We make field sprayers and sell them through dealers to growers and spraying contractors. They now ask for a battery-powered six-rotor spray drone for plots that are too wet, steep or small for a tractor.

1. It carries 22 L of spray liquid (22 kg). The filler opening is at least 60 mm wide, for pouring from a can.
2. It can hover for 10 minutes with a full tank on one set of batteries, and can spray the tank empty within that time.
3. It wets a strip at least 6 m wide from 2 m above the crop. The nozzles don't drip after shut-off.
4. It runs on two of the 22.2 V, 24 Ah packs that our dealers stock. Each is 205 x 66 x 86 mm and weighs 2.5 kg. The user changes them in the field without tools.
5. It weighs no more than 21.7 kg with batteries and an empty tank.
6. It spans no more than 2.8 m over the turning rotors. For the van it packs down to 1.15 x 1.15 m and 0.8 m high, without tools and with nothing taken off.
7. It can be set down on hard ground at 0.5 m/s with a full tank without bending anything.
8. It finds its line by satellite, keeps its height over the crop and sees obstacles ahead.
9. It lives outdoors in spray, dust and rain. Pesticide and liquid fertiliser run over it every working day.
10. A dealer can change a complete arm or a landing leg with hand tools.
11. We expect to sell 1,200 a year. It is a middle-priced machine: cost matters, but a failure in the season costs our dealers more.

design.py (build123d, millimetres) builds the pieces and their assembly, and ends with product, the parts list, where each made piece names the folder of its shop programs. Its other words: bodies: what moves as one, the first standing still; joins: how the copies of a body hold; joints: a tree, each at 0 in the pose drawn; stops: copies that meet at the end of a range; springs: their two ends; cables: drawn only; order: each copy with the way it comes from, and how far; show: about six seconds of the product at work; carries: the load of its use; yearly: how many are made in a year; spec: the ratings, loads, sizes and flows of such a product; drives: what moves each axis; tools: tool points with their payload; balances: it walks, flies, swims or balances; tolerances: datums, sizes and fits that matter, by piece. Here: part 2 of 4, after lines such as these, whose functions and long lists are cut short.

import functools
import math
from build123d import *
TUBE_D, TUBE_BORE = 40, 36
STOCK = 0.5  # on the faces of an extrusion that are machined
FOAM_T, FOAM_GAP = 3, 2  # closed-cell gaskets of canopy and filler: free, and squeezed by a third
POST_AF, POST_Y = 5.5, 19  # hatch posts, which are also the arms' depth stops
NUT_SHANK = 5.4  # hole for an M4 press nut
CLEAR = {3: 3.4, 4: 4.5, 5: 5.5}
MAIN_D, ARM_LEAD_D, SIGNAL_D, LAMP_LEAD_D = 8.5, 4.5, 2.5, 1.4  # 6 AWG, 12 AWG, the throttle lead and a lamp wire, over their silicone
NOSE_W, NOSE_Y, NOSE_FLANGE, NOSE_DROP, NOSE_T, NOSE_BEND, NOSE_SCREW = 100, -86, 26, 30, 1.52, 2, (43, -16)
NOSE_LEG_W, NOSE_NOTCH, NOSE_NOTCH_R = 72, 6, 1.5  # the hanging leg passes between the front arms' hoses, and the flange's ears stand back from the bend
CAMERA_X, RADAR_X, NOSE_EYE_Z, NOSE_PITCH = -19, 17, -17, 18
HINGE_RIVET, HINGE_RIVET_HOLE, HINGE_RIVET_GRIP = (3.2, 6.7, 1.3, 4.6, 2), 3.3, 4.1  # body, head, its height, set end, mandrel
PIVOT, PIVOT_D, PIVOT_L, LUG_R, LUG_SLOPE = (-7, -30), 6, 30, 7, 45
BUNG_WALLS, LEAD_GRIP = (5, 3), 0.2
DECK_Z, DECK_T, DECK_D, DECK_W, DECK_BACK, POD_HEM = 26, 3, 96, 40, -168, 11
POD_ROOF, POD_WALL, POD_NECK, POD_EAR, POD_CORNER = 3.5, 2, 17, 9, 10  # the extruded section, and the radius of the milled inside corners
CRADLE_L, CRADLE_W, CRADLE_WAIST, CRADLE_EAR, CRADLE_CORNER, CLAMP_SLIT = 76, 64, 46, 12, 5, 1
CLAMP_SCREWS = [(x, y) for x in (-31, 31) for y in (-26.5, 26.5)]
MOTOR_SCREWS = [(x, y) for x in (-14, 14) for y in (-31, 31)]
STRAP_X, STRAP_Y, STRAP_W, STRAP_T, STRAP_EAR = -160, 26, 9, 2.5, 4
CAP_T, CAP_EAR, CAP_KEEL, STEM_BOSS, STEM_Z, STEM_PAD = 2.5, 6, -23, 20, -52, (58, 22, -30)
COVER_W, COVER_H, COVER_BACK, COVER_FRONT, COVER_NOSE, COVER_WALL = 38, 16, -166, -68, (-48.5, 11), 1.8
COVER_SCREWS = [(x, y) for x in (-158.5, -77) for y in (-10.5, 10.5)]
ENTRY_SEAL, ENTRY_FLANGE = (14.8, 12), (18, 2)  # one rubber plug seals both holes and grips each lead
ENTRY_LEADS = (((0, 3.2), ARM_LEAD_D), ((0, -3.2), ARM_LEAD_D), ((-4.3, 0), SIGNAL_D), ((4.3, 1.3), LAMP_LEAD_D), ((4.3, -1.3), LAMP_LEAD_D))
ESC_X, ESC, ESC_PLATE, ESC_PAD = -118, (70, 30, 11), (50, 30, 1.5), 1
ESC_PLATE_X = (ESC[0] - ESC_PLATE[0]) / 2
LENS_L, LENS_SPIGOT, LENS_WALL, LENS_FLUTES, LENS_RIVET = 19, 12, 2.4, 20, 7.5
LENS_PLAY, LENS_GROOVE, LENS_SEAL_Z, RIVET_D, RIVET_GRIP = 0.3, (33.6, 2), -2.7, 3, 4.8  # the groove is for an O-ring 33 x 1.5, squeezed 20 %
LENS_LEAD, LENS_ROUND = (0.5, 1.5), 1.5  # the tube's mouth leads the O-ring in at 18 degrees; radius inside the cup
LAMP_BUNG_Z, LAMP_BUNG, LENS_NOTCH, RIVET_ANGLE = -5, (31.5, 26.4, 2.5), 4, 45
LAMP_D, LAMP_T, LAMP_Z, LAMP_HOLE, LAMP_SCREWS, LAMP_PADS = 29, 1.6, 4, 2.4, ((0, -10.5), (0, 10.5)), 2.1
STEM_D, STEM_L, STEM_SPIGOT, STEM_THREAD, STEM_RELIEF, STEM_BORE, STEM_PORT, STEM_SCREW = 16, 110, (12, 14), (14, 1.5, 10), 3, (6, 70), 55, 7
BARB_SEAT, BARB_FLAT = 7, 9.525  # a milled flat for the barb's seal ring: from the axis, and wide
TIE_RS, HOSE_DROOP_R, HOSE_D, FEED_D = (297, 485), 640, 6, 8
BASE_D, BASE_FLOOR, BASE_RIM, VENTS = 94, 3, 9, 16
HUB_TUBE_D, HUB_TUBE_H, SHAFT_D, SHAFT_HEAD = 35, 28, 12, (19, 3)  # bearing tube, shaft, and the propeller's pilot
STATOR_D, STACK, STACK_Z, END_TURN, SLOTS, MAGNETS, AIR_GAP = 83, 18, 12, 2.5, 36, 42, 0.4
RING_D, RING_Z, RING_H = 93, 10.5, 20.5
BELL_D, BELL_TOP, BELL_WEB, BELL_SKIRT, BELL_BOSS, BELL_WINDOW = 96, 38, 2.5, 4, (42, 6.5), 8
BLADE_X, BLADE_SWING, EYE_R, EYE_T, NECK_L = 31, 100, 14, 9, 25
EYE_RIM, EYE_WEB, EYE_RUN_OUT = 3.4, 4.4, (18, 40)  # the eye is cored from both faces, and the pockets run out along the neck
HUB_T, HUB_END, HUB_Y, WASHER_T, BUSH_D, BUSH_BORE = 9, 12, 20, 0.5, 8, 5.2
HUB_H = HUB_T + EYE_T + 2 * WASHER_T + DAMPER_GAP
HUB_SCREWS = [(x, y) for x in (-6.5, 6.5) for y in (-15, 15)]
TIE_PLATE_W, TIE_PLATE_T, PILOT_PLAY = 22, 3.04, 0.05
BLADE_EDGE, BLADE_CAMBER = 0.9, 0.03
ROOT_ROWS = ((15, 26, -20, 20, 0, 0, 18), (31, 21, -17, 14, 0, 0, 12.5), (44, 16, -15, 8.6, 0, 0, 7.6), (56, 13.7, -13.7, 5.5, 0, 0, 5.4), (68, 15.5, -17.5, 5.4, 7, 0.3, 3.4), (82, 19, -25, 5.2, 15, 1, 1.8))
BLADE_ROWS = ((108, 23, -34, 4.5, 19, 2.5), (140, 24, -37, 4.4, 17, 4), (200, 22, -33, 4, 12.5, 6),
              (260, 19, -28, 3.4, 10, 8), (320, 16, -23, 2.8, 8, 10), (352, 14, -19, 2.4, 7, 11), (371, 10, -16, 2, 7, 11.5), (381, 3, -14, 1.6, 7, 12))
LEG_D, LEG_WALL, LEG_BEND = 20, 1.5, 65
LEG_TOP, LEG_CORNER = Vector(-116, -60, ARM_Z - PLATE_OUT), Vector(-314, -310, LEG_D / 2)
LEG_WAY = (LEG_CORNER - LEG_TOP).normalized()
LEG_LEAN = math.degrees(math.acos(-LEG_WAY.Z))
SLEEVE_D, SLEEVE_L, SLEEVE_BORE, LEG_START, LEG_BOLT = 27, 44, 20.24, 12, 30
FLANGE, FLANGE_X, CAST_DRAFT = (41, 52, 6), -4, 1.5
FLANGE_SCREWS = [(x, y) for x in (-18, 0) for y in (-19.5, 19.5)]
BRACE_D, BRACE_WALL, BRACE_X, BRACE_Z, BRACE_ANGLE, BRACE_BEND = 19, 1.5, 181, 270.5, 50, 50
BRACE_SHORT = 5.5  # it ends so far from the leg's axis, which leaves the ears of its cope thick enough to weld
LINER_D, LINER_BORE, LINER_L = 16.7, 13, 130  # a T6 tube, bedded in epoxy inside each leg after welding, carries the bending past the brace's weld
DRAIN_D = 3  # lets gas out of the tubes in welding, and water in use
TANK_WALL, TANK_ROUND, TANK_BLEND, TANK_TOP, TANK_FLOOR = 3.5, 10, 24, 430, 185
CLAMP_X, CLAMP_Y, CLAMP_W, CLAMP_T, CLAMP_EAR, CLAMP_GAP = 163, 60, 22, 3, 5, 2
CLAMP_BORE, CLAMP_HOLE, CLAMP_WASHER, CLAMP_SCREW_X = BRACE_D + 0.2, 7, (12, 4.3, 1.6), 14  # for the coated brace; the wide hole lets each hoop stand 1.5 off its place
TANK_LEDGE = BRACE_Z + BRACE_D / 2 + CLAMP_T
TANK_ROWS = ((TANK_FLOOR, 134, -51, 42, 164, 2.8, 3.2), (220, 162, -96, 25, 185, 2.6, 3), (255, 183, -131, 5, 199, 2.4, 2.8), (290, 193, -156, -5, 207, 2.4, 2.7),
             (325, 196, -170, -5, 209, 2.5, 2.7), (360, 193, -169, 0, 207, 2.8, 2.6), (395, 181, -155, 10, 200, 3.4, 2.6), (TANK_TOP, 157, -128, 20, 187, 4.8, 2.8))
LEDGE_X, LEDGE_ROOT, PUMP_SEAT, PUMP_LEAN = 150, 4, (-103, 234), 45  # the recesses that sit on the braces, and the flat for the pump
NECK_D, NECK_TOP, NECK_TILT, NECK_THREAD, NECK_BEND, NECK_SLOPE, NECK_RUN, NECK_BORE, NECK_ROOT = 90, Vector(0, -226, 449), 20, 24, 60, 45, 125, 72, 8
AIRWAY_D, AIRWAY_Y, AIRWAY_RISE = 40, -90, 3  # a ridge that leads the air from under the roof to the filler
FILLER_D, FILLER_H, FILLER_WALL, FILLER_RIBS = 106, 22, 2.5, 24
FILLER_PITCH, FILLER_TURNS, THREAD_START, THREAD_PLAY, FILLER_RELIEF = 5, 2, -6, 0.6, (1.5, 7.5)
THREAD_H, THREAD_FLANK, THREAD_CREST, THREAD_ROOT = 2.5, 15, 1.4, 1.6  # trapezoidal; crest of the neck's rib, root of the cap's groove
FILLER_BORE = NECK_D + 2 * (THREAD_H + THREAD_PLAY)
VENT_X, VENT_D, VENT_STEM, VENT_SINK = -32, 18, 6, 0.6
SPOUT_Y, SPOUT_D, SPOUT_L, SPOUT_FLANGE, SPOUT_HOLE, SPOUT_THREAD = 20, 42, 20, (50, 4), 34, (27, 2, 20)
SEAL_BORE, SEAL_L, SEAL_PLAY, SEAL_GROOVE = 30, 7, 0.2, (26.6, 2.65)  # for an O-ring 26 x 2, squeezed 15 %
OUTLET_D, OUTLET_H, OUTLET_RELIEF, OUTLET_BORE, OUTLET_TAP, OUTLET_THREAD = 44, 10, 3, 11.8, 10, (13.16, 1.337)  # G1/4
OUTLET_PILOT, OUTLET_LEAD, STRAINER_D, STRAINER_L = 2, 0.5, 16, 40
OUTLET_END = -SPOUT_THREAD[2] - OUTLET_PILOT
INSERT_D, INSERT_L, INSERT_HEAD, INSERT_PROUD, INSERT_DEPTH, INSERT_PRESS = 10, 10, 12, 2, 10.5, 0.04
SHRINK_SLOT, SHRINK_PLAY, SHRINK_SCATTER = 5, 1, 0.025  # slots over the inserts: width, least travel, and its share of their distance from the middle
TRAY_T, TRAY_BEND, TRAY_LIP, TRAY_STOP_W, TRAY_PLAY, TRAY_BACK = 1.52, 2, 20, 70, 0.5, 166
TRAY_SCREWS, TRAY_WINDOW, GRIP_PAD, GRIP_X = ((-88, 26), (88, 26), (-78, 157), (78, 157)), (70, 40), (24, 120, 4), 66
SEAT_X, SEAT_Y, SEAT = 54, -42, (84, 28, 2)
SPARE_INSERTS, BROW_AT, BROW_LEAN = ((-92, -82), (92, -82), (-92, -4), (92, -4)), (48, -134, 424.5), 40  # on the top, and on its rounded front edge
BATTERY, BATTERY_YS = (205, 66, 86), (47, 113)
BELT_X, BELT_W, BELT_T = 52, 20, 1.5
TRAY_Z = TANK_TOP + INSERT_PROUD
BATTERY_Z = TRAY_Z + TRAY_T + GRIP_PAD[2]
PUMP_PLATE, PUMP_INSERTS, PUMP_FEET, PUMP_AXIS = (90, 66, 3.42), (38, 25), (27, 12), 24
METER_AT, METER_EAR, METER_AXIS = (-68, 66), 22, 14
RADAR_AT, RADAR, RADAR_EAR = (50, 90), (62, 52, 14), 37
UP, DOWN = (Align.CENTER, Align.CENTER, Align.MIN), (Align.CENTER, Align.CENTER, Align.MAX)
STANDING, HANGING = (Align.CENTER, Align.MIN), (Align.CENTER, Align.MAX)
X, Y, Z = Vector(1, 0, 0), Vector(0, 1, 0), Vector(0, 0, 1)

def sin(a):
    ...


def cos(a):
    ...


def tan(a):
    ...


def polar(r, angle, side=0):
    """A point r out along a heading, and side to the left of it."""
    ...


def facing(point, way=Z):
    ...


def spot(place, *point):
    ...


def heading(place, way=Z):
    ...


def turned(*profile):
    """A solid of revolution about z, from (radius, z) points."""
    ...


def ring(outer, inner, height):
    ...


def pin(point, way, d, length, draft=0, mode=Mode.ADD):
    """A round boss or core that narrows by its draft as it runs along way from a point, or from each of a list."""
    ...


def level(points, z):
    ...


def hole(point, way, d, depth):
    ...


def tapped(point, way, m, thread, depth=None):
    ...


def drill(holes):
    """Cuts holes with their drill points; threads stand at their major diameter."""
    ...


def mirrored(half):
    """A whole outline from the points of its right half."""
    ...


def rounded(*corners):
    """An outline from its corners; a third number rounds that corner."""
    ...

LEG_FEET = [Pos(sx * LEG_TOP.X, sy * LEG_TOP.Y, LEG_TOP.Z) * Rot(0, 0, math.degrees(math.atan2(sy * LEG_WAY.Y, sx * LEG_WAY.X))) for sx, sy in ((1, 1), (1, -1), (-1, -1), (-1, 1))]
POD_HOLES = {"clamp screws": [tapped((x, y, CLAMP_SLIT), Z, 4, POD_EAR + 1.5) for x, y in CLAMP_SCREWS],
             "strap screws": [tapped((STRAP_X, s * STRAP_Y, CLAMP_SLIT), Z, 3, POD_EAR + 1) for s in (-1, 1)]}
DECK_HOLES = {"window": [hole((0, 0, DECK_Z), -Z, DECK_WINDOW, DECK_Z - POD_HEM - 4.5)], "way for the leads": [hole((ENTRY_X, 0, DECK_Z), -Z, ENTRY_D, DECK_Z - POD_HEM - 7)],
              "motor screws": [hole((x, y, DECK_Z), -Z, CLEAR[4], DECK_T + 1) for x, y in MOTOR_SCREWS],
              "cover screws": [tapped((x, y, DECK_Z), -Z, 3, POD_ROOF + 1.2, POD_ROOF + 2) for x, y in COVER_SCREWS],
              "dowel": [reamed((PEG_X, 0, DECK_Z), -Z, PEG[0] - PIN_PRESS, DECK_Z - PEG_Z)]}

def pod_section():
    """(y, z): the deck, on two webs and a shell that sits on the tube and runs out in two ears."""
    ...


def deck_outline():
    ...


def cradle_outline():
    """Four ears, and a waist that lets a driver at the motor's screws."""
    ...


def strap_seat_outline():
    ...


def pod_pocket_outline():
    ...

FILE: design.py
def make_pod_housing():
    """A deck for motor and speed controller, on a cradle that is clamped to the tube."""
    with BuildPart() as pod:
        with BuildSketch(Plane.XY.offset(POD_HEM)):
            add(deck_outline())
        extrude(amount=DECK_Z - POD_HEM)
        with BuildSketch():
            add([cradle_outline(), strap_seat_outline()])
        extrude(amount=POD_HEM)
        with BuildSketch(Plane.YZ):
            add(pod_section())
        extrude(amount=1 - DECK_BACK, both=True, mode=Mode.INTERSECT)
        with BuildSketch():
            add(pod_pocket_outline())
            with Locations((CRADLE_L, 0)):
                Rectangle(CRADLE_L, DECK_D)
        extrude(amount=DECK_Z - POD_ROOF, mode=Mode.SUBTRACT)
        drill([h for holes in (POD_HOLES | DECK_HOLES).values() for h in holes])
    return pod.part


CAP_SCREW_HOLES = [hole((x, y, -CLAMP_SLIT), -Z, CLEAR[4], CAP_EAR + 1) for x, y in CLAMP_SCREWS]
STEM_SOCKET = hole((0, 0, STEM_Z), Z, STEM_SPIGOT[0] + 0.1, STEM_SPIGOT[1] + 1)
POD_CAP_HOLES = [hole((0, STEM_BOSS / 2, STEM_Z + STEM_SCREW), -Y, 3.2, 5)]


def cap_section():
    """(y, z): a shell with two ears and a keel."""
    ears, keel = CRADLE_W + 2 * STOCK, STEM_Z - STOCK
    with BuildSketch() as section:
        Circle(TUBE_D / 2 + CAP_T)
        with Locations((0, -CLAMP_SLIT)):
            Rectangle(ears, TUBE_D, align=STANDING, mode=Mode.SUBTRACT)
            Rectangle(ears, CAP_EAR, align=HANGING)
            Rectangle(STEM_PAD[1], -keel - CLAMP_SLIT, align=HANGING)
        Circle(TUBE_D / 2, mode=Mode.SUBTRACT)
    return section.sketch


def make_pod_cap():
    """The lower half of the tube clamp, with the pad and socket of the nozzle stem."""
    with BuildPart() as cap:
        extrude(cradle_outline(), amount=-CAP_KEEL, dir=-Z)
        Box(STEM_PAD[0], CRADLE_WAIST - 2, -STEM_PAD[2], align=DOWN)
        pin((0, 0, 0), -Z, STEM_BOSS, -STEM_Z)
        with BuildSketch(Plane.YZ):
            add(cap_section())
        extrude(amount=CRADLE_L, both=True, mode=Mode.INTERSECT)
        drill([*CAP_SCREW_HOLES, STEM_SOCKET, *POD_CAP_HOLES])
    return cap.part


def make_pod_strap():
    """Holds the controller's end of the pod to the tube."""
    with BuildPart() as strap:
        with BuildSketch(Plane.XY.offset(-CLAMP_SLIT)):
            Rectangle(STRAP_W, 2 * TUBE_D)
        extrude(amount=-(TUBE_D / 2 + STRAP_T), taper=1)
        Cylinder(TUBE_D / 2 + STRAP_T, 2 * STRAP_W, rotation=(0, 90, 0), mode=Mode.INTERSECT)
        with BuildSketch(Plane.XY.offset(-CLAMP_SLIT)):
            SlotCenterToCenter(2 * STRAP_Y, STRAP_W - 0.6, rotation=90)
        extrude(amount=-STRAP_EAR, taper=1)
        Cylinder(TUBE_D / 2, 2 * STRAP_W, rotation=(0, 90, 0), mode=Mode.SUBTRACT)
        for side in (-1, 1):
            pin((0, side * STRAP_Y, -CLAMP_SLIT), -Z, CLEAR[3] + 0.15, STRAP_EAR, 1, Mode.SUBTRACT)
    return strap.part


def cover_form(inset):
    with BuildPart() as form:
        for back, front, wide, high in ((COVER_BACK, COVER_FRONT, COVER_W, COVER_H), (COVER_FRONT - 12, COVER_NOSE[0], COVER_W - 8, COVER_NOSE[1])):
            with BuildPart() as block:
                with BuildSketch():
                    with Locations(((back + front) / 2, 0)):
                        RectangleRounded(front - back - 2 * inset, wide - 2 * inset, 7 - inset)
                extrude(amount=high - inset, taper=7)
                fillet(block.edges().group_by(Axis.Z)[-1], 3 - inset)
    return form.part


def make_controller_cover():
    with BuildPart() as cover:
        add(cover_form(0))
        add(cover_form(COVER_WALL), mode=Mode.SUBTRACT)
        pin(level(COVER_SCREWS, COVER_H - 1), -Z, 7, COVER_H - 1, 0.5)
        pin(level(COVER_SCREWS, 0), Z, CLEAR[3] + 0.3, COVER_H, 0.5, Mode.SUBTRACT)
        with BuildSketch(Plane.YZ.offset(COVER_NOSE[0] - 4)):  # way out for the phase leads, and for water: nothing bare lies under the cover
            Polygon(*mirrored([(1.5 * ARM_LEAD_D + 1, 0), (1.5 * ARM_LEAD_D + 0.5, 8)]), align=None)
        extrude(amount=5, mode=Mode.SUBTRACT)
    return cover.part


def make_lead_seal():
    """From the deck's face down into the tube"""
    (d, deep), (flange, thick) = ENTRY_SEAL, ENTRY_FLANGE
    with BuildPart() as seal:
        add(turned((0, -deep), (d / 2 - 0.9, -deep), (d / 2 - 0.1, 2.4 - deep), (d / 2, 0), (flange / 2, 0), (flange / 2 + 0.1, thick), (0, thick)))
        for at, lead in ENTRY_LEADS:
            pin((*at, thick), -Z, lead - LEAD_GRIP, deep + thick, mode=Mode.SUBTRACT)
    return seal.part


LENS_HOLES = [hole((*polar(TUBE_BORE / 2, RIVET_ANGLE), -LENS_RIVET), (*polar(-1, RIVET_ANGLE), 0), RIVET_D + 0.1, LENS_WALL + 2)]


def make_lamp_lens(machined=True):
    """A fluted cup that plugs the end of the tube, with an O-ring in a groove round its spigot."""
    r, spigot = TUBE_D / 2, (TUBE_BORE - LENS_PLAY) / 2
    with BuildPart() as lens:
        with BuildSketch(Plane.XZ) as section:
            Polygon((0, LENS_L - 3), (spigot - LENS_WALL - 0.4, LENS_L - 3), (spigot - LENS_WALL, -LENS_SPIGOT), (spigot - 0.6, -LENS_SPIGOT), (spigot - 0.12, -LENS_SPIGOT + 1),
                    (spigot, 0), (r, 0), (r - 1, LENS_L), (0, LENS_L), align=None)
            fillet(section.vertices().group_by(Axis.Y)[-2].sort_by(Axis.X)[-1], LENS_ROUND)
            fillet(section.vertices().group_by(Axis.Y)[-1].sort_by(Axis.X)[-1], 3)
        revolve(axis=Axis.Z)
        pin([(*polar(r + 0.4, 360 * k / LENS_FLUTES), LENS_L) for k in range(LENS_FLUTES)], -Z, 4.4, LENS_L - 3, 2, Mode.SUBTRACT)
        pin(level(LAMP_SCREWS, LENS_L - 2), -Z, 4.8, LENS_L - 2 - LAMP_Z, 1)  # posts for the lamp board
        fillet(lens.edges(Select.NEW), LENS_ROUND / 3)
        pin(level(LAMP_SCREWS, LAMP_Z), Z, 1.9, 7, 0.5, Mode.SUBTRACT)
        with BuildSketch(Plane.YZ):  # the notch over the tube's drain
            Polygon(*mirrored([(LENS_NOTCH / 2 + 0.3, -LENS_SPIGOT), (LENS_NOTCH / 2, LAMP_BUNG_Z)]), align=None)
        extrude(amount=r, dir=X, mode=Mode.SUBTRACT)
        if machined:
            add(Pos(0, 0, LENS_SEAL_Z - LENS_GROOVE[1] / 2) * ring(TUBE_D, *LENS_GROOVE), mode=Mode.SUBTRACT)
            drill(LENS_HOLES)
    return lens.part


def make_lamp_bung():
    """A cup that is pushed into the lens until its rim meets the board"""
    (d, bore, web), long = LAMP_BUNG, LAMP_Z - LAMP_T - LAMP_BUNG_Z
    with BuildPart() as bung:
        add(turned((0, 0), (d / 2, 0), (d / 2 - 0.1, long - 2), (d / 2 - 0.9, long), (bore / 2, long), (bore / 2 - 0.3, web), (0, web)))
        pin([(-LAMP_PADS, 0, 0), (LAMP_PADS, 0, 0)], Z, LAMP_LEAD_D - LEAD_GRIP, web, mode=Mode.SUBTRACT)
    return bung.part


def make_lamp_board():
    with BuildPart() as board:
        with BuildSketch():
            Circle(LAMP_D / 2)
            with Locations(*LAMP_SCREWS):
                Circle(LAMP_HOLE / 2, mode=Mode.SUBTRACT)
        extrude(amount=LAMP_T)
    return board.part


STEM_END = -STEM_L - STEM_THREAD[2]
STEM_HOLES = [tapped((0, STEM_SPIGOT[0] / 2, STEM_SCREW), -Y, 3, 8), tapped((-BARB_SEAT, 0, -STEM_PORT), X, 5, 7, 8.2)]


def make_nozzle_stem():
    """The lower half is the pipe from the hose to the nozzle."""
    (top, high), m, r = STEM_SPIGOT, STEM_THREAD[0], STEM_D / 2
    with BuildPart() as stem:
        add(turned((0, STEM_END), (m / 2 - 1, STEM_END), (m / 2, STEM_END + 1), (m / 2, -STEM_L - STEM_RELIEF), (m / 2 - 1, -STEM_L - STEM_RELIEF), (m / 2 - 1, -STEM_L), (r, -STEM_L),
                   (r, 0), (top / 2, 0), (top / 2, high - 0.5), (top / 2 - 0.5, high), (0, high)))
        with Locations((-BARB_SEAT, 0, -STEM_PORT)):
            Box(r, STEM_D, BARB_FLAT, align=(Align.MAX, Align.CENTER, Align.CENTER), mode=Mode.SUBTRACT)
        drill([hole((0, 0, STEM_END), Z, *STEM_BORE), *STEM_HOLES])
    return stem.part


# ================================================================ propeller
def hub_outlines():
    """The hub's foot, and the block on it whose sides stop the blades."""
    side = lambda y: BLADE_X - (EYE_R - y * cos(BLADE_SWING)) / sin(BLADE_SWING)
    with BuildSketch() as block:
        Polygon(*mirrored([(side(HUB_Y), -HUB_Y), (side(3), -3), (side(3), 3), (side(HUB_Y), HUB_Y)]), align=None)
        fillet([v for v in block.vertices() if abs(v.Y) > 5], 3)
    with BuildSketch() as foot:
        Polygon(*mirrored([(side(HUB_Y), -HUB_Y), (BLADE_X + HUB_END, -HUB_END + 2), (BLADE_X + HUB_END, HUB_END - 2), (side(HUB_Y), HUB_Y)]), align=None)
        fillet([v for v in foot.vertices() if abs(v.X) > BLADE_X], HUB_END)
    return foot.sketch, block.sketch


def make_propeller_hub():
    foot, block = hub_outlines()
    with BuildPart() as hub:
        extrude(foot, amount=HUB_T, dir=Z)
        extrude(block, amount=HUB_H, dir=Z)
        pin((0, 0, 0), Z, SHAFT_HEAD[0] + PILOT_PLAY, HUB_H, mode=Mode.SUBTRACT)
        pin(level(HUB_SCREWS, 0), Z, CLEAR[3], HUB_H, mode=Mode.SUBTRACT)
        pin([(-BLADE_X, 0, 0), (BLADE_X, 0, 0)], Z, 5, HUB_T, mode=Mode.SUBTRACT)
    return hub.part


def make_tie_plate():
    with BuildPart() as tie:
        with BuildSketch():
            SlotCenterToCenter(2 * BLADE_X, TIE_PLATE_W)
            with Locations((-BLADE_X, 0), (BLADE_X, 0)):
                Circle(2.65, mode=Mode.SUBTRACT)
        extrude(amount=TIE_PLATE_T)
    return tie.part


def make_blade_bush():
    return ring(BUSH_D, BUSH_BORE, HUB_H - HUB_T)


def blade_point(row, share, side, hand):
    """A point of a section: share of the chord from the leading edge, on the upper (1) or lower (-1) face or the mean line (0)."""
    radius, lead, trail, thick, pitch, rise, edge = row
    y = lead + (trail - lead) * share
    half = 1.3 * thick * math.sqrt(share) * (1 - share) * (1 - edge / thick / 3) + edge / 2 * share
    camber = 4 * BLADE_CAMBER * (lead - trail) * share * (1 - share) * min(pitch / 7, 1)
    return Vector(radius - BLADE_X, hand * y, rise + y * tan(pitch) + camber + side * half)


def aerofoil(hand):
    with BuildPart() as foil:
        sections = []
        for row in (*ROOT_ROWS, *((*row, BLADE_EDGE) for row in BLADE_ROWS)):
            points = [blade_point(row, (1 - cos(180 * k / 8)) / 2 * 0.7 + 0.3 * (k / 8) ** 2, -math.copysign(1, k), hand) for k in range(-8, 9)]
            sections.append(Face(Wire([Edge.make_spline(points, parameters=list(range(len(points)))), Edge.make_line(points[-1], points[0])])))
        loft(sections)
    return foil.part


def blade(hand):
    with BuildPart() as scrap:  # all that lies round the eye and its neck
        with Locations((NECK_L, 0, 0)):
            Box(4 * NECK_L, 4 * NECK_L, 4 * EYE_T, align=(Align.MAX, Align.CENTER, Align.CENTER))
        with BuildSketch():
            Circle(EYE_R)
            Rectangle(2 * NECK_L, 2 * EYE_R, align=(Align.MIN, Align.CENTER))
        extrude(amount=EYE_T / 2, both=True, taper=1, mode=Mode.SUBTRACT)
    with BuildPart() as pockets:
        with BuildSketch(Plane.XY.offset(EYE_T / 2 + 0.5)):
            Circle(EYE_R - EYE_RIM)
            Rectangle(EYE_RUN_OUT[1], 2 * (EYE_R - EYE_RIM), align=(Align.MIN, Align.CENTER))
            Circle(BUSH_D / 2 + EYE_RIM + 0.5, mode=Mode.SUBTRACT)
            Rectangle(3 * NECK_L, EYE_RIM, mode=Mode.SUBTRACT)
        extrude(amount=(EYE_WEB - EYE_T) / 2 - 0.5, taper=2)
        with BuildSketch(Plane.XZ):
            Polygon((EYE_RUN_OUT[0], 0), (EYE_RUN_OUT[1], 0), (EYE_RUN_OUT[1], EYE_T / 2), (EYE_RUN_OUT[0], EYE_WEB / 2), align=None)
        extrude(amount=EYE_R, both=True, mode=Mode.SUBTRACT)
        mirror(about=Plane.XY)
    with BuildPart() as part:
        add(aerofoil(hand))
        add(scrap.part, mode=Mode.SUBTRACT)
        add(pockets.part, mode=Mode.SUBTRACT)
        Cylinder(BUSH_D / 2 + 0.1, EYE_T, mode=Mode.SUBTRACT)
    return part.part


def make_blade_ccw():
    return blade(1)


def make_blade_cw():
    return blade(-1)


# ================================================================ landing gear
def flip(point):
    return Vector(point.X, -point.Y, point.Z)


HOOP_PATH = [LEG_TOP + LEG_WAY * LEG_START, LEG_CORNER, flip(LEG_CORNER), flip(LEG_TOP + LEG_WAY * LEG_START)]
LEG_AXES = [foot * Rot(0, -LEG_LEAN, 0) for foot in LEG_FEET]  # z up the leg, y along the cross bolt
HOOP_HOLES = [hole(spot(axis, 0, LEG_D / 2, -LEG_BOLT), heading(axis, -Y), 4.2, LEG_D + 1) for axis in LEG_AXES[:2]] + [hole((LEG_CORNER.X, 0, 0), Z, DRAIN_D, LEG_WALL + 1)]
BRACE_END = LEG_TOP + LEG_WAY * ((BRACE_Z - LEG_TOP.Z) / LEG_WAY.Z)
BRACE_KNEE = Vector(-BRACE_X, BRACE_END.Y + (-BRACE_X - BRACE_END.X) / tan(BRACE_ANGLE), BRACE_Z)
LINER_DEPTH = (BRACE_END - LEG_TOP).length + LINER_L / 2
BRACE_CUT = BRACE_END + (BRACE_KNEE - BRACE_END).normalized() * BRACE_SHORT
BRACE_PATH = [BRACE_CUT, BRACE_KNEE, flip(BRACE_KNEE), flip(BRACE_CUT)]


def bent_tube(points, d, wall, radius):
    with BuildPart() as tube:
        with BuildLine() as path:
            FilletPolyline(*points, radius=radius)
        with BuildSketch(Plane(points[0], z_dir=points[1] - points[0])):
            Circle(d / 2)
            Circle(d / 2 - wall, mode=Mode.SUBTRACT)
        sweep(path=path.line)
    return tube.part


def make_landing_hoop():
    with BuildPart() as hoop:
        add(bent_tube(HOOP_PATH, LEG_D, LEG_WALL, LEG_BEND))
        drill(HOOP_HOLES)
    return hoop.part


BRACE_COPES = [hole(BRACE_END - LEG_WAY * 20, LEG_WAY, LEG_D, 40), hole(flip(BRACE_END - LEG_WAY * 20), flip(LEG_WAY), LEG_D, 40)]
BRACE_HOLES = [*BRACE_COPES, hole((-BRACE_X, 0, BRACE_Z - BRACE_D / 2), Z, DRAIN_D, BRACE_WALL + 1)]


def make_hoop_brace():
    """Bowed inward to carry the tank; both ends are coped to the legs."""
    with BuildPart() as brace:
        add(bent_tube(BRACE_PATH, BRACE_D, BRACE_WALL, BRACE_BEND))
        drill(BRACE_HOLES)
    return brace.part


def make_leg_liner():
    r, bore = LINER_D / 2, LINER_BORE / 2
    return turned((bore, 0), (r - 0.5, 0), (r, 1), (r, LINER_L), (bore, LINER_L))


FLANGE_FACE = Rot(0, LEG_LEAN, 0)  # the socket's seat, against the leg's axis
SOCKET_HOLES = [hole((0, 0, -SLEEVE_L), Z, SLEEVE_BORE, SLEEVE_L - LEG_START), hole((0, SLEEVE_D / 2 + 1, -LEG_BOLT), -Y, 4.2, SLEEVE_D + 3),
                *(tapped(spot(FLANGE_FACE, x, y, 0), heading(FLANGE_FACE, -Z), 4, FLANGE[2] + 1.5) for x, y in FLANGE_SCREWS)]


def make_leg_socket(machined=True):
    with BuildPart() as socket:
        for sink, draft in ((0, 0), (FLANGE[2] / cos(LEG_LEAN), 0.3)):
            with BuildSketch(Plane(Pos(0, 0, -sink) * FLANGE_FACE)):
                with Locations((FLANGE_X, 0)):
                    RectangleRounded(FLANGE[0] - 2 * draft, FLANGE[1] - 2 * draft, 5 - draft)
        loft(ruled=True)
        pin((0, 0, 10), -Z, SLEEVE_D + 1.2, SLEEVE_L + 10, 1)
        split(bisect_by=Plane(FLANGE_FACE), keep=Keep.BOTTOM)
        pin((0, 0, -SLEEVE_L), Z, LEG_D - 0.6, SLEEVE_L + 10, CAST_DRAFT, Mode.SUBTRACT)
        if machined:
            drill(SOCKET_HOLES)
    return socket.part


# ================================================================ tank
NECK = Pos(NECK_TOP) * Rot(NECK_TILT, 0, 0)  # on the filler's rim
SLOPE = Pos(0, *PUMP_SEAT) * Rot(180 - PUMP_LEAN, 0, 0)
SPOUT = Pos(0, SPOUT_Y, TANK_FLOOR - SPOUT_L) * Rot(180, 0, 0)
TRAY_INSERTS = [Pos(x, y, TANK_TOP) for x, y in TRAY_SCREWS]
CLAMP_INSERTS = [facing((sx * CLAMP_X, sy * CLAMP_Y, TANK_LEDGE), -Z) for sx in (-1, 1) for sy in (-1, 1)]
PUMP_SEATS = [SLOPE * Pos(sx * PUMP_INSERTS[0], sy * PUMP_INSERTS[1], 0) for sx in (-1, 1) for sy in (-1, 1)]
FLOOR_INSERTS = [facing((x + s * ear, y, TANK_FLOOR), -Z) for (x, y), ear in ((METER_AT, METER_EAR), (RADAR_AT, RADAR_EAR)) for s in (-1, 1)]
BROW_INSERTS = [Pos(s * BROW_AT[0], *BROW_AT[1:]) * Rot(BROW_LEAN, 0, 0) for s in (-1, 1)]
FLAT_INSERTS = TRAY_INSERTS + CLAMP_INSERTS + PUMP_SEATS + FLOOR_INSERTS + [Pos(x, y, TANK_TOP) for x, y in SPARE_INSERTS]
INSERTS = FLAT_INSERTS + BROW_INSERTS
TANK_HOLES = [hole((0, SPOUT_Y, TANK_FLOOR), Z, SPOUT_HOLE, TANK_WALL + 1)]


def thread_turn(r, tip):
    """One right-hand turn of the filler's thread from z = 0: a trapezoid that narrows outward to its tip at radius r."""
    deep = THREAD_H + 0.8
    with BuildPart() as turn:
        with BuildLine() as path:
            Helix(FILLER_PITCH, FILLER_PITCH, r)
        with BuildSketch(Plane.XZ):
            Polygon(*((x, side * half) for side in (-1, 1) for x, half in ((r - deep, tip / 2 + deep * tan(THREAD_FLANK)), (r, tip / 2))[::-side]), align=None)
        sweep(path=path.line, is_frenet=True)
    return turn.part


def belly_point(row, angle):
    z, half, front, waist, back, *squareness = TANK_ROWS[row]
    n, reach = (squareness[1], back - waist) if sin(angle) > 0 else (squareness[0], waist - front)
    r = (abs(cos(angle)) ** n + abs(sin(angle)) ** n) ** (-1 / n)
    return Vector(half * r * cos(angle), waist + reach * r * sin(angle), z)


def belly_section(row, inset):
    """One level section, drawn in so far that the sloping wall is as thick as the inset."""
    points = []
    for angle in range(90, 450, 10):
        rise = belly_point(min(row + 1, len(TANK_ROWS) - 1), angle) - belly_point(max(row - 1, 0), angle)
        out = (belly_point(row, angle + 1) - belly_point(row, angle - 1)).cross(Z).normalized()
        points.append(belly_point(row, angle) - out * inset * math.hypot(1, rise.dot(out) / rise.Z))
    return Face(Wire([Edge.make_spline(points, periodic=True, parameters=list(range(len(points) + 1)))]))


def tank_belly(inset):
    with BuildPart() as belly:
        loft([belly_section(row, inset) for row in range(len(TANK_ROWS))])
        if inset:
            split(bisect_by=Plane.XY.offset(TANK_TOP - inset), keep=Keep.BOTTOM)
            split(bisect_by=Plane.XY.offset(TANK_FLOOR + inset), keep=Keep.TOP)
        fillet(belly.faces().sort_by(Axis.Z)[-1].edges(), TANK_BLEND - inset)
        fillet(belly.faces().sort_by(Axis.Z)[0].edges(), TANK_ROUND - inset)
        split(bisect_by=Plane(SLOPE).offset(-inset), keep=Keep.BOTTOM)
        fillet(belly.faces().filter_by(Plane(SLOPE)).edges(), TANK_BLEND - inset)
        with BuildSketch(Plane.XZ):
            add(rounded((LEDGE_X - inset, 0), (2 * LEDGE_X, 0), (2 * LEDGE_X, TANK_LEDGE + inset), (LEDGE_X - inset, TANK_LEDGE + inset, LEDGE_ROOT + inset)))
            mirror(about=Plane.YZ)
        extrude(amount=2 * LEDGE_X, both=True, mode=Mode.SUBTRACT)
        fillet(belly.edges(Select.NEW), TANK_ROUND - inset)
    return belly.part

@functools.cache
def tank_form(inset):
    """The tank as a solid, or with an inset the room inside it."""
    with BuildPart() as form:
        add(tank_belly(inset))
        with BuildSketch(Plane.XY.offset(TANK_TOP - inset + 1)):  # two shallow seats for straps
            with Locations((-SEAT_X, SEAT_Y), (SEAT_X, SEAT_Y)):
                RectangleRounded(SEAT[0] + inset / 2, SEAT[1] + inset / 2, 8)
        extrude(amount=-(SEAT[2] + 1), taper=60, mode=Mode.SUBTRACT)
        with BuildPart():
            with BuildLine() as path:
                knee = spot(NECK, 0, 0, -NECK_THREAD - NECK_BEND * tan((NECK_SLOPE - NECK_TILT) / 2))
                FilletPolyline(spot(NECK, 0, 0, -inset), knee, knee + Vector(0, sin(NECK_SLOPE), -cos(NECK_SLOPE)) * NECK_RUN, radius=NECK_BEND)
            with BuildSketch(Plane(NECK * Pos(0, 0, -inset) * Rot(0, 0, 90))):
                Circle(NECK_D / 2 - inset)
            sweep(path=path.line)
        fillet(form.edges(Select.NEW), NECK_ROOT + inset)
        pin((0, AIRWAY_Y, TANK_TOP - AIRWAY_D / 2 - 1), (0, -cos(AIRWAY_RISE), sin(AIRWAY_RISE)), AIRWAY_D - 2 * inset, AIRWAY_Y - NECK_TOP.Y - NECK_D / 3)
        if inset:
            fillet(form.edges().filter_by(GeomType.CIRCLE).sort_by_distance(NECK_TOP)[0], 2.5)
        else:
            for k in range(FILLER_TURNS):
                add(NECK * Pos(0, 0, THREAD_START - (k + 1) * FILLER_PITCH) * thread_turn(NECK_D / 2 + THREAD_H, THREAD_CREST))
    return form.part


def insert_cover(skirt=2):
    """The plastic that builds up over a socket's pin in the mould."""
    r, top = INSERT_D / 2 + TANK_WALL, -INSERT_L - 1 - TANK_WALL
    with BuildPart() as cover:
        with BuildSketch(Plane.XZ) as section:
            Polygon((0, -1), (r + skirt, 0.3 - TANK_WALL), *([(r, -TANK_WALL - 1)] if skirt else []), (r, top), (0, top), align=None)
            fillet(section.vertices().sort_by_distance((r, top))[0], TANK_WALL + 1)
        revolve(axis=Axis.Z)
    return cover.part


def insert_socket():
    r = (INSERT_D - INSERT_PRESS) / 2
    return turned((0, 1), (r, 1), (r, -INSERT_L), (r - 1, -INSERT_L - 1), (0, -INSERT_L - 1))


def tank_outside():
    with BuildPart() as outside:
        add(tank_form(0))
        with Locations(*INSERTS):
            add(insert_socket(), mode=Mode.SUBTRACT)
    return outside.part


def tank_room():
    with BuildPart() as room:
        add(tank_form(TANK_WALL))
        with Locations(*BROW_INSERTS):
            add(insert_cover(0), mode=Mode.SUBTRACT)
        fillet(room.edges(Select.NEW), 1.5)
        with Locations(*FLAT_INSERTS):
            add(insert_cover(), mode=Mode.SUBTRACT)
    return room.part


def make_tank():
    with BuildPart() as tank:
        add(tank_outside())
        pin(spot(NECK, 0, 0, 1), heading(NECK, -Z), NECK_BORE, TANK_WALL + 2, mode=Mode.SUBTRACT)
        drill(TANK_HOLES)
        add(tank_room(), mode=Mode.SUBTRACT)
    return tank.part


GROOVE_Z = THREAD_START - FOAM_GAP + (THREAD_ROOT - THREAD_CREST) / 2 + THREAD_PLAY * tan(THREAD_FLANK) - 0.02  # the cap's groove, its lower flank on the neck's rib


def make_filler_cap(machined=True):
    """A ribbed screw cap with its sealing face on z = 0. Its thread is cut, as no mould here has an unscrewing core"""
    r, wall, deep = FILLER_BORE / 2, FILLER_WALL, FILLER_H - FILLER_WALL
    crest, (seat, relief) = r - THREAD_H, FILLER_RELIEF
    cut = [(crest - 0.4, -seat), (r, -seat), (r, -relief), (crest, -relief), (crest, 1 - deep), (crest + 1, -deep)]
    bore = [(crest - 0.4, 0), *(cut if machined else [(crest - 0.1, -deep)])]
    with BuildPart() as cap:
        with BuildSketch(Plane.XZ) as section:
            Polygon((0, 0), *bore, (r + wall + 0.5, -deep), (r + wall, wall), (r - 5, wall), (r - 6, wall - VENT_SINK), (0, wall - VENT_SINK), align=None)
            fillet(section.vertices().group_by(Axis.Y)[-1].sort_by(Axis.X)[-1], 2)
        revolve(axis=Axis.Z)
        pin([(*polar(FILLER_D / 2 - 2, 360 * (k + 0.5) / FILLER_RIBS), -deep) for k in range(FILLER_RIBS)], Z, 4, deep, 1.5)
        pin((VENT_X, 0, 0), Z, VENT_STEM, wall, mode=Mode.SUBTRACT)
        if machined:
            for k in range(FILLER_TURNS + 2):
                add(Pos(0, 0, GROOVE_Z - k * FILLER_PITCH) * thread_turn(r - 0.01, THREAD_ROOT), mode=Mode.SUBTRACT)
    return cap.part


def cap_vent():
    """A bought plug with a pull tab; its duckbill lets air in and keeps the liquid from slopping out."""
    with BuildPart() as vent:
        pin((0, 0, 0), Z, VENT_D, 3, 8)
        with BuildSketch(Plane.XY.offset(1)):
            with Locations((-12, 0)):
                SlotOverall(20, 6)
        extrude(amount=1.5)
        add(turned((0, 0), (0, -5), (VENT_STEM / 2 - 0.5, -5), (VENT_STEM / 2 + 0.5, -2.6), (VENT_STEM / 2 + 0.5, VENT_SINK - FILLER_WALL), (VENT_STEM / 2, VENT_SINK - FILLER_WALL), (VENT_STEM / 2, 0)))
        Cylinder(0.8, 12, mode=Mode.SUBTRACT)
    return vent.part


def make_filler_gasket():
    return ring(FILLER_BORE - 2 * THREAD_H, NECK_BORE + 4, FOAM_T)


def make_outlet_boss():
    """Spin-welded by its flange under the sump; a smooth bore for the plug's O-ring lies before the thread"""
    (flange, thick), r, m, seal, pilot = SPOUT_FLANGE, SPOUT_D / 2, SPOUT_THREAD[0] / 2, SEAL_BORE / 2, (SPOUT_HOLE - SEAL_PLAY) / 2
    end = -SPOUT_L - TANK_WALL
    return turned((seal + 0.5, 0), (seal, -1.2), (seal, -SEAL_L - 0.5), (m, -SEAL_L - 0.5), (m, end), (pilot - 0.5, end), (pilot, end + 0.5), (pilot, -SPOUT_L), (flange / 2, -SPOUT_L),
                  (flange / 2, thick - SPOUT_L), (r, thick - SPOUT_L), (r, -0.5), (r - 0.5, 0))


SEAL_Z = -(SEAL_L + 1) / 2  # the middle of the plug's groove


def make_outlet_plug():
    """Screws by hand into the boss behind a plain pilot; tapped for the elbow in its knurled head and for the strainer in its tip"""
    (m, pitch, long), r, bore, collar, (groove, wide) = SPOUT_THREAD, OUTLET_D / 2, OUTLET_BORE / 2, (SEAL_BORE - SEAL_PLAY) / 2, SEAL_GROOVE
    neck, tap, outer, inner = m / 2 - 0.75 * pitch, OUTLET_THREAD[0] / 2, OUTLET_H - OUTLET_TAP, OUTLET_END + OUTLET_TAP
    return turned((tap, OUTLET_H), (tap, outer), (bore, outer), (bore, inner), (tap, inner), (tap, OUTLET_END), (neck, OUTLET_END), (neck, -long), (m / 2, OUTLET_LEAD - long),
                  (m / 2, -SEAL_L - OUTLET_RELIEF), (neck, -SEAL_L - OUTLET_RELIEF), (neck, -SEAL_L), (collar, -SEAL_L), (collar, SEAL_Z - wide / 2), (groove / 2, SEAL_Z - wide / 2),
                  (groove / 2, SEAL_Z + wide / 2), (collar, SEAL_Z + wide / 2), (collar, 0), (r, 0), (r, OUTLET_H - 1), (r - 1, OUTLET_H))


CLAMP_INNER = CLAMP_X - BRACE_X  # the screw that goes on into the tank, from the brace's axis
CLAMP_ENDS = (CLAMP_INNER - CLAMP_HOLE + 0.5, CLAMP_SCREW_X + 4.5)


def tank_clamp_section():
    """About the brace's axis: the tank's ledge lies on its top, the insert on its step."""
    (inner, outer), top, step = CLAMP_ENDS, TANK_LEDGE - BRACE_Z, CLAMP_INNER + INSERT_D / 2 + 2
    with BuildSketch() as section:
        Polygon((inner, CLAMP_GAP / 2), (outer, CLAMP_GAP / 2), (outer, top), (step, top), (step, top - INSERT_PROUD), (inner, top - INSERT_PROUD), align=None)
        with Locations((0, (BRACE_D - CLAMP_BORE) / 2)):
            Circle(CLAMP_BORE / 2, mode=Mode.SUBTRACT)
    return section.sketch


def clamp_cap_section():
    (inner, outer), ears = CLAMP_ENDS, -CLAMP_GAP / 2 - CLAMP_EAR
    with BuildSketch() as section:
        Polygon((inner, ears), (-BRACE_D / 2 - 2, ears), (-5, -BRACE_D / 2 - CLAMP_T - 1), (5, -BRACE_D / 2 - CLAMP_T - 1), (BRACE_D / 2 + 0.5, ears - 2), (BRACE_D / 2 + 0.5, ears), (outer, ears),
                (outer, -CLAMP_GAP / 2), (inner, -CLAMP_GAP / 2), align=None)
        with Locations((0, (CLAMP_BORE - BRACE_D) / 2)):
            Circle(CLAMP_BORE / 2, mode=Mode.SUBTRACT)
    return section.sketch


TANK_CLAMP_HOLES = [hole((CLAMP_INNER, 0, CLAMP_GAP / 2), Z, CLAMP_HOLE, BRACE_D / 2 + 1), tapped((CLAMP_SCREW_X, 0, CLAMP_GAP / 2), Z, 4, BRACE_D / 2 + CLAMP_T + 1)]
CLAMP_CAP_HOLES = [hole((x, 0, -CLAMP_GAP / 2), -Z, d, CLAMP_EAR + 0.5) for x, d in ((CLAMP_INNER, CLAMP_HOLE), (CLAMP_SCREW_X, CLEAR[4]))]


def clamp_half(section, holes):
    with BuildPart() as half:
        with BuildSketch(Plane.XZ):
            add(section)
        extrude(amount=CLAMP_W / 2, both=True)
        drill(holes)
    return half.part


def make_tank_clamp():
    return clamp_half(tank_clamp_section(), TANK_CLAMP_HOLES)


def make_clamp_cap():
    return clamp_half(clamp_cap_section(), CLAMP_CAP_HOLES)


BELT_YS = (BATTERY_YS[0] - BATTERY[1] / 2 - BELT_T / 2, BATTERY_YS[1] + BATTERY[1] / 2 + BELT_T / 2)
TRAY_SIDE, TRAY_STOP = BATTERY[0] / 2 + TRAY_PLAY, BATTERY_YS[0] - BATTERY[1] / 2  # the inner faces of its rails and of its front stop
TRAY_FRONT = TRAY_STOP + TRAY_BEND + 1


def shrink_slots(screws):
    """Slots that point to the middle of their pattern, and so take up the scatter of the tank's shrinkage."""
    middle = sum(map(Vector, screws), Vector()) / len(screws)
    with BuildSketch() as slots:
        for at in screws:
            way = Vector(at) - middle
            with Locations(at):
                SlotCenterToCenter(SHRINK_PLAY + SHRINK_SCATTER * way.length, SHRINK_SLOT, rotation=math.degrees(math.atan2(way.Y, way.X)))
    return slots.sketch


def tray_openings():
    """For screws and straps, and to save weight."""
    with BuildSketch() as openings:
        add(shrink_slots(TRAY_SCREWS))
        with Locations((-BELT_X, BELT_YS[1]), (BELT_X, BELT_YS[1])):
            SlotOverall(BELT_W + 6, 5)
        with Locations(*((0, y) for y in BATTERY_YS)):
            RectangleRounded(*TRAY_WINDOW, 8)
    return openings.sketch


def make_battery_tray():
    """The packs slide in from behind, between its rails and up to its stop"""
    with BuildPart() as tray:
        with BuildSketch(Plane.XZ.offset(-TRAY_FRONT)) as channel:
            Polygon(*mirrored([(TRAY_SIDE, TRAY_T), (TRAY_SIDE, TRAY_LIP), (TRAY_SIDE + TRAY_T, TRAY_LIP), (TRAY_SIDE + TRAY_T, 0)]), align=None)
            fillet(channel.vertices().group_by(Axis.Y)[1], TRAY_BEND)
            fillet(channel.vertices().group_by(Axis.Y)[0], TRAY_BEND + TRAY_T)
        extrude(amount=TRAY_BACK - TRAY_FRONT, dir=Y)
        with BuildSketch(Plane.YZ) as stop:
            Polygon((TRAY_FRONT, 0), (TRAY_FRONT, TRAY_T), (TRAY_STOP, TRAY_T), (TRAY_STOP, TRAY_LIP), (TRAY_STOP - TRAY_T, TRAY_LIP), (TRAY_STOP - TRAY_T, 0), align=None)
            fillet(stop.vertices().sort_by_distance((TRAY_STOP, TRAY_T))[0], TRAY_BEND)
            fillet(stop.vertices().sort_by_distance((TRAY_STOP - TRAY_T, 0))[0], TRAY_BEND + TRAY_T)
        extrude(amount=TRAY_STOP_W / 2, both=True)
        extrude(tray_openings(), amount=TRAY_T, dir=Z, mode=Mode.SUBTRACT)
    return tray.part


def make_battery_pad():
    with BuildPart() as pad:
        with BuildSketch():
            RectangleRounded(*GRIP_PAD[:2], 4)
        extrude(amount=GRIP_PAD[2])
    return pad.part


PUMP_PLATE_HOLES = [tapped((sx * PUMP_FEET[0], sy * PUMP_FEET[1], PUMP_PLATE[2]), -Z, 3, PUMP_PLATE[2] + 1.2) for sx in (-1, 1) for sy in (-1, 1)]


def make_pump_plate(machined=True):
    with BuildPart() as sheet:
        with BuildSketch():
            RectangleRounded(*PUMP_PLATE[:2], 6)
            RectangleRounded(30, 40, 6, mode=Mode.SUBTRACT)
            add(shrink_slots([(sx * PUMP_INSERTS[0], sy * PUMP_INSERTS[1]) for sx in (-1, 1) for sy in (-1, 1)]), mode=Mode.SUBTRACT)
        extrude(amount=PUMP_PLATE[2])
        if machined:
            drill(PUMP_PLATE_HOLES)
    return sheet.part


NOSE_EYES = [x + s * NOSE_PITCH / 2 for x in (CAMERA_X, RADAR_X) for s in (-1, 1)]


def make_nose_bracket():
    """An angle under the shell for the camera and the obstacle radar"""
    with BuildPart() as bracket:
        with BuildSketch(Plane.YZ) as section:
            Polygon((-NOSE_FLANGE, 0), (-NOSE_FLANGE, -NOSE_T), (-NOSE_T, -NOSE_T), (-NOSE_T, -NOSE_DROP), (0, -NOSE_DROP), (0, 0), align=None)
            fillet(section.vertices().sort_by_distance((0, 0))[0], NOSE_BEND + NOSE_T)
            fillet(section.vertices().sort_by_distance((-NOSE_T, -NOSE_T))[0], NOSE_BEND)
        extrude(amount=NOSE_W / 2, both=True)
        with BuildSketch():
            with Locations((-NOSE_W / 2, 0), (NOSE_W / 2, 0)):
                RectangleRounded(NOSE_W - NOSE_LEG_W, 2 * NOSE_NOTCH, NOSE_NOTCH_R)
        extrude(amount=-NOSE_DROP, mode=Mode.SUBTRACT)
        for side in (-1, 1):
            pin((side * NOSE_SCREW[0], NOSE_SCREW[1], 0), -Z, CLEAR[3], NOSE_T, mode=Mode.SUBTRACT)
        for x in NOSE_EYES:
            pin((x, 0, NOSE_EYE_Z), -Y, CLEAR[3], NOSE_T, mode=Mode.SUBTRACT)
    return bracket.part


# ================================================================ standard parts
def key_socket(top, flats, deep):
    with BuildSketch(Plane.XY.offset(top)) as hexagon:
        RegularPolygon(flats / 2, 6, major_radius=False)
    extrude(hexagon.sketch, amount=deep, dir=-Z, mode=Mode.SUBTRACT)


def shank(m, length):
    return (0, -length), (0.38 * m, -length), (m / 2, -length + 0.12 * m), (m / 2, 0)


def cap_screw(m, length):
    """ISO 4762"""
    head, key = {3: (5.5, 2.5), 4: (7, 3), 5: (8.5, 4)}[m]
    with BuildPart() as screw:
        add(turned(*shank(m, length), (head / 2, 0), (head / 2, 0.9 * m), (0.45 * head, m), (0, m)))
        key_socket(m, key, 0.55 * m)
    return screw.part


def button_screw(m, length):
    """ISO 7380"""
    r, high = 0.95 * m, 0.55 * m
    with BuildPart() as screw:
        add(turned(*shank(m, length), (r, 0), (r, 0.15 * high), (0.85 * r, 0.55 * high), (0.5 * r, high), (0, high)))
        key_socket(high, {3: 2, 4: 2.5}[m], 0.6 * high)
    return screw.part


def tapping_screw(d, length):
    r, high = 0.95 * d, 0.83 * d
    with BuildPart() as screw:
        add(turned((0, -length), (0.1 * d, -length), (d / 2, -length + 0.8 * d), (d / 2, 0), (r, 0), (r, 0.55 * high), (0.65 * r, high), (0, high)))
        with Locations((0, 0, high)):
            Box(d, 0.2 * d, high, mode=Mode.SUBTRACT)
            Box(0.2 * d, d, high, mode=Mode.SUBTRACT)
    return screw.part


def pivot_screw():
    """ISO 7379, shoulder 6 x 30, M5"""
    end = -PIVOT_L - 9.5
    with BuildPart() as screw:
        add(turned((0, end), (2, end), (2.5, end + 0.5), (2.5, -PIVOT_L), (2.985, -PIVOT_L), (2.985, 0), (5, 0), (5, 4), (4.5, 4.5), (0, 4.5)))
        key_socket(4.5, 3, 2.5)
    return screw.part


def lock_nut(m):
    """ISO 10511"""
    flats, body, high = {4: (7, 3.2, 5), 5: (8, 4.7, 6.2)}[m]
    with BuildPart() as nut:
        with BuildSketch():
            RegularPolygon(flats / 2, 6, major_radius=False)
        extrude(amount=body)
        Cone(0.48 * flats, 0.42 * flats, high, align=UP)
        Cylinder(m / 2, high, align=UP, mode=Mode.SUBTRACT)
    return nut.part


def press_nut():
    return turned((2, -0.9), (NUT_SHANK / 2, -0.9), (NUT_SHANK / 2, 0), (3.95, 0), (3.95, 2), (2, 2))


def standoff(length):
    with BuildPart() as post:
        with BuildSketch():
            RegularPolygon(POST_AF / 2, 6, major_radius=False, rotation=30)
        extrude(amount=length)
        pin([(0, 0, 0), (0, 0, length - min(8, length / 2))], Z, 3, min(8, length / 2), mode=Mode.SUBTRACT)
    return post.part


def dowel(d, length):
    return turned((0, 0), (0.4 * d, 0), (d / 2, 0.1 * d), (d / 2, length - 0.1 * d), (0.4 * d, length), (0, length))


def spring_pin(d, length):
    """ISO 8752, about its middle"""
    with BuildPart() as roll:
        Cylinder(d / 2, length)
        chamfer(roll.edges().filter_by(GeomType.CIRCLE), 0.1 * d)
        Cylinder(0.3 * d, length, mode=Mode.SUBTRACT)
        Box(0.12 * d, d, length, align=(Align.CENTER, Align.MIN, Align.CENTER), mode=Mode.SUBTRACT)
    return roll.part


def blind_rivet():
    """As set, with its end swollen behind the tube's wall."""
    r, head, _, bulb, bore = (size / 2 for size in HINGE_RIVET)
    crown, back = HINGE_RIVET[2], -HINGE_RIVET_GRIP
    with BuildPart() as body:
        with BuildSketch(Plane.XZ):
            with BuildLine():
                Polyline((head, crown / 3), (head, 0), (r, 0), (r, back))
                Spline((r, back), (bulb, back - 0.8 * r), (1.08 * r, back - 2 * r), tangents=((1, 0), (-0.2, -1)))
                Polyline((1.08 * r, back - 2 * r), (bore, back - 2 * r), (bore, crown))
                ThreePointArc((bore, crown), (0.64 * head, 0.82 * crown), (head, crown / 3))
            make_face()
        revolve(axis=Axis.Z)
    return body.part


def rivet_mandrel():
    d, _, crown, _, stem = HINGE_RIVET
    tail = -HINGE_RIVET_GRIP - d
    return turned((0, tail - 0.4 * d), (0.25 * d, tail - 0.4 * d), (0.46 * d, tail - 0.2 * d), (0.46 * d, tail), (stem / 2, tail), (stem / 2, 0.3 * crown), (0, 0.3 * crown))


def grommet(panel, *sizes):
    """In a panel whose face is z = 0."""
    r, bore, flange, lip = (size / 2 for size in sizes)
    half = [(bore, 2 * lip - 0.4), (bore + 0.5, 2 * lip), (flange - 0.5, 2 * lip), (flange, lip), (flange - 0.5, 0), (r, 0)]
    return turned(*((x, -panel - z) for x, z in half), *reversed(half))


def snap_grommet(panel, *sizes):
    """A flanged bush in a panel whose face is z = 0, with barbed fingers behind it."""
    r, bore, flange, lip = (size / 2 for size in sizes)
    with BuildPart() as bush:
        add(turned((bore, -panel - 2.5), (r - 0.4, -panel - 2.5), (r + 0.7, -panel - 0.4), (r + 0.7, -panel), (r, -panel), (r, 0), (flange, 0), (flange, lip), (flange - 1, 2 * lip), (bore + 0.6, 2 * lip), (bore, lip)))
        with Locations((0, 0, -0.5)), PolarLocations(r, 4, 45):
            Box(r, 2, 2 * panel, align=DOWN, mode=Mode.SUBTRACT)
    return bush.part


def snap_rivet():
    """Its barbed legs open behind the tube and the lens."""
    r, grip = RIVET_D / 2, RIVET_GRIP
    with BuildPart() as rivet:
        add(turned((0, -grip - 2.5), (r - 0.4, -grip - 2.5), (r + 0.65, -grip - 0.5), (r + 0.65, -grip), (r, -grip), (r, 0), (3.2, 0), (3.2, 0.6), (2, 1.6), (0, 1.6)))
        with Locations((0, 0, -0.8)):
            Box(1.3, 2 * RIVET_D, 2 * grip, align=DOWN, mode=Mode.SUBTRACT)
    return rivet.part


def o_ring(groove, cord):
    """On the floor of its groove, before the bore squeezes it."""
    return Torus((groove + cord) / 2, cord / 2)


def tank_insert():
    """Its knurl, which melts 0.2 into the socket's wall, is left off"""
    r, head, floor = INSERT_D / 2, INSERT_HEAD / 2, INSERT_PROUD - INSERT_DEPTH
    return turned((0, floor), (2, floor), (2, INSERT_PROUD), (head, INSERT_PROUD), (head, 0), (r, 0), (r, 1 - INSERT_L), (r - 0.6, -INSERT_L), (0, -INSERT_L))


def cable_tie():
    """Round the tube and the hose under it."""
    def loop(grow):
        r, small, drop = TUBE_D / 2 + grow, HOSE_D / 2 + grow, (TUBE_D + HOSE_D) / 2
        a = math.degrees(math.asin((r - small) / drop))
        with BuildSketch(Plane.YZ) as outline:
            Circle(r)
            with Locations((0, -drop)):
                Circle(small)
            Polygon(*mirrored([(small * cos(a), -drop - small * sin(a)), (r * cos(a), -r * sin(a))]), align=None)
        return outline.sketch
    with BuildPart() as tie:
        extrude(loop(1), amount=2, both=True)
        with Locations((0, -14, -17.5)):
            Box(6, 5, 5)
        with Locations((0, -14, -24)):
            Box(3, 1, 12)
        extrude(loop(0), amount=4, both=True, mode=Mode.SUBTRACT)
    return tie.part


def battery_belt():
    """Drawn back through its buckle behind the rear pack"""
    wide, high = BELT_YS[1] - BELT_YS[0] - BELT_T, BATTERY_Z + BATTERY[2] - TRAY_Z
    with BuildPart() as belt:
        with BuildSketch(Plane.YZ):
            with Locations((0, high / 2)):
                RectangleRounded(wide + 2 * BELT_T, high + 2 * BELT_T, BELT_T)
                Rectangle(wide, high, mode=Mode.SUBTRACT)
        extrude(amount=BELT_W / 2, both=True)
        with Locations((0, wide / 2 + BELT_T, high / 4)):
            Box(BELT_W + 6, 2 * BELT_T, 10)
            Box(BELT_W, 2 * BELT_T, 0.7 * high, align=UP)
    return belt.part


# ================================================================ bought units
STATOR_SEAT_Z = STACK_Z + 2


def motor_base():
    """A vented dish with the tube that carries the stator; the two bearings are drawn as part of it"""
    with BuildPart() as base:
        add(turned((SHAFT_D / 2 + 0.02, 0), (BASE_D / 2, 0), (BASE_D / 2, BASE_RIM), (BASE_D / 2 - 3, BASE_RIM), (BASE_D / 2 - 3, BASE_FLOOR), (HUB_TUBE_D / 2 + 1.5, BASE_FLOOR),
                   (HUB_TUBE_D / 2 + 1.5, STATOR_SEAT_Z), (HUB_TUBE_D / 2, STATOR_SEAT_Z), (HUB_TUBE_D / 2, HUB_TUBE_H), (SHAFT_D / 2 + 0.02, HUB_TUBE_H)))
        for k in range(VENTS):
            with BuildSketch(Plane.YZ.rotated((0, 0, 360 * k / VENTS)).offset(BASE_D / 2 - 5)):
                with Locations((0, BASE_FLOOR)):
                    Rectangle(3 * ARM_LEAD_D + 1.5 if 2 * k == VENTS else 7.5, BASE_RIM, align=STANDING)  # the wide one passes the phase leads
        extrude(amount=6, mode=Mode.SUBTRACT)
        pin(level(MOTOR_SCREWS, 0), Z, 8.5, BASE_RIM)
        pin(level(MOTOR_SCREWS, 0), Z, 4, BASE_RIM, mode=Mode.SUBTRACT)
    return base.part


def rotor_bell():
    """With its shaft and the propeller's pilot, z from its top. Windows over the magnet ring draw air up through the windings."""
    r, seat, shaft, (boss, deep), (pilot, high), under = BELL_D / 2, RING_D / 2, SHAFT_D / 2, BELL_BOSS, SHAFT_HEAD, RING_Z + RING_H - BELL_TOP
    with BuildPart() as bell:
        add(turned((0, 1 - BELL_TOP), (shaft, 1 - BELL_TOP), (shaft, HUB_TUBE_H - BELL_TOP), (pilot / 2, HUB_TUBE_H - BELL_TOP), (pilot / 2, -deep), (boss / 2, -deep), (boss / 2 + deep - BELL_WEB, -BELL_WEB),
                   (seat - 2.5, -BELL_WEB), (seat - 2.5, under), (seat, under), (seat, under - BELL_SKIRT), (r, under - BELL_SKIRT), (r, -2), (r - 2, 0),
                   (pilot / 2, 0), (pilot / 2, high - 0.5), (pilot / 2 - 0.5, high), (0, high)))
        with Locations((0, 0, -BELL_WEB)), PolarLocations(seat, VENTS, 180 / VENTS):
            Box(BELL_WINDOW, BELL_WINDOW, BELL_TOP, align=DOWN, mode=Mode.SUBTRACT)
        pin(level(HUB_SCREWS, 0), -Z, 3, deep, mode=Mode.SUBTRACT)
    return bell.part


def stator():
    r, yoke = STATOR_D / 2, 28
    with BuildPart() as wound:
        with BuildSketch(Plane.XY.offset(STACK_Z)):
            Circle(r)
            Circle(yoke - 4, mode=Mode.SUBTRACT)
            with PolarLocations(r - 6, SLOTS, 180 / SLOTS):
                Rectangle(14, 1.4, mode=Mode.SUBTRACT)
        extrude(amount=STACK)
        with BuildSketch(Plane.XY.offset(STACK_Z - END_TURN)):  # end turns of the coils
            with PolarLocations((r + yoke) / 2, SLOTS):
                Rectangle(r - yoke - 3, 3.4)
        extrude(amount=STACK + 2 * END_TURN)
        add(Pos(0, 0, STATOR_SEAT_Z) * ring(2 * yoke - 6, HUB_TUBE_D, HUB_TUBE_H - STATOR_SEAT_Z - 1))
    return wound.part


def magnet_ring():
    face, steel = STATOR_D / 2 + AIR_GAP, RING_D / 2 - 2
    with BuildPart() as rotor:
        add(Pos(0, 0, RING_Z) * ring(RING_D, 2 * steel, RING_H))
        with BuildSketch(Plane.XY.offset(STACK_Z)):
            with PolarLocations((face + steel + 0.5) / 2, MAGNETS):
                Rectangle(steel + 0.5 - face, 5)
        extrude(amount=STACK)
    return rotor.part


def speed_controller():
    """A block of potting on a heat plate. Every lead is soldered to the board inside it: the phases leave by its nose, the others under its tail."""
    with BuildPart() as block:
        with BuildSketch(Plane.XY.offset(ESC_PLATE[2])):
            RectangleRounded(*ESC[:2], 2)
        extrude(amount=ESC[2] - ESC_PLATE[2])
        chamfer(block.edges().group_by(Axis.Z)[-1], 1)
        with Locations((ESC_PLATE_X, 0, 0)):
            Box(*ESC_PLATE, align=UP)
    return block.part


def casing(size, corner=3, eyes=()):
    """A closed electronic unit, with tapped holes in its back."""
    with BuildPart() as unit:
        with BuildSketch():
            RectangleRounded(size[0], size[1], corner)
        extrude(amount=size[2])
        chamfer(unit.edges().group_by(Axis.Z)[-1], 1)
        if eyes:
            pin([(x, 0, 0) for x in eyes], Z, 3, 6, mode=Mode.SUBTRACT)
    return unit.part
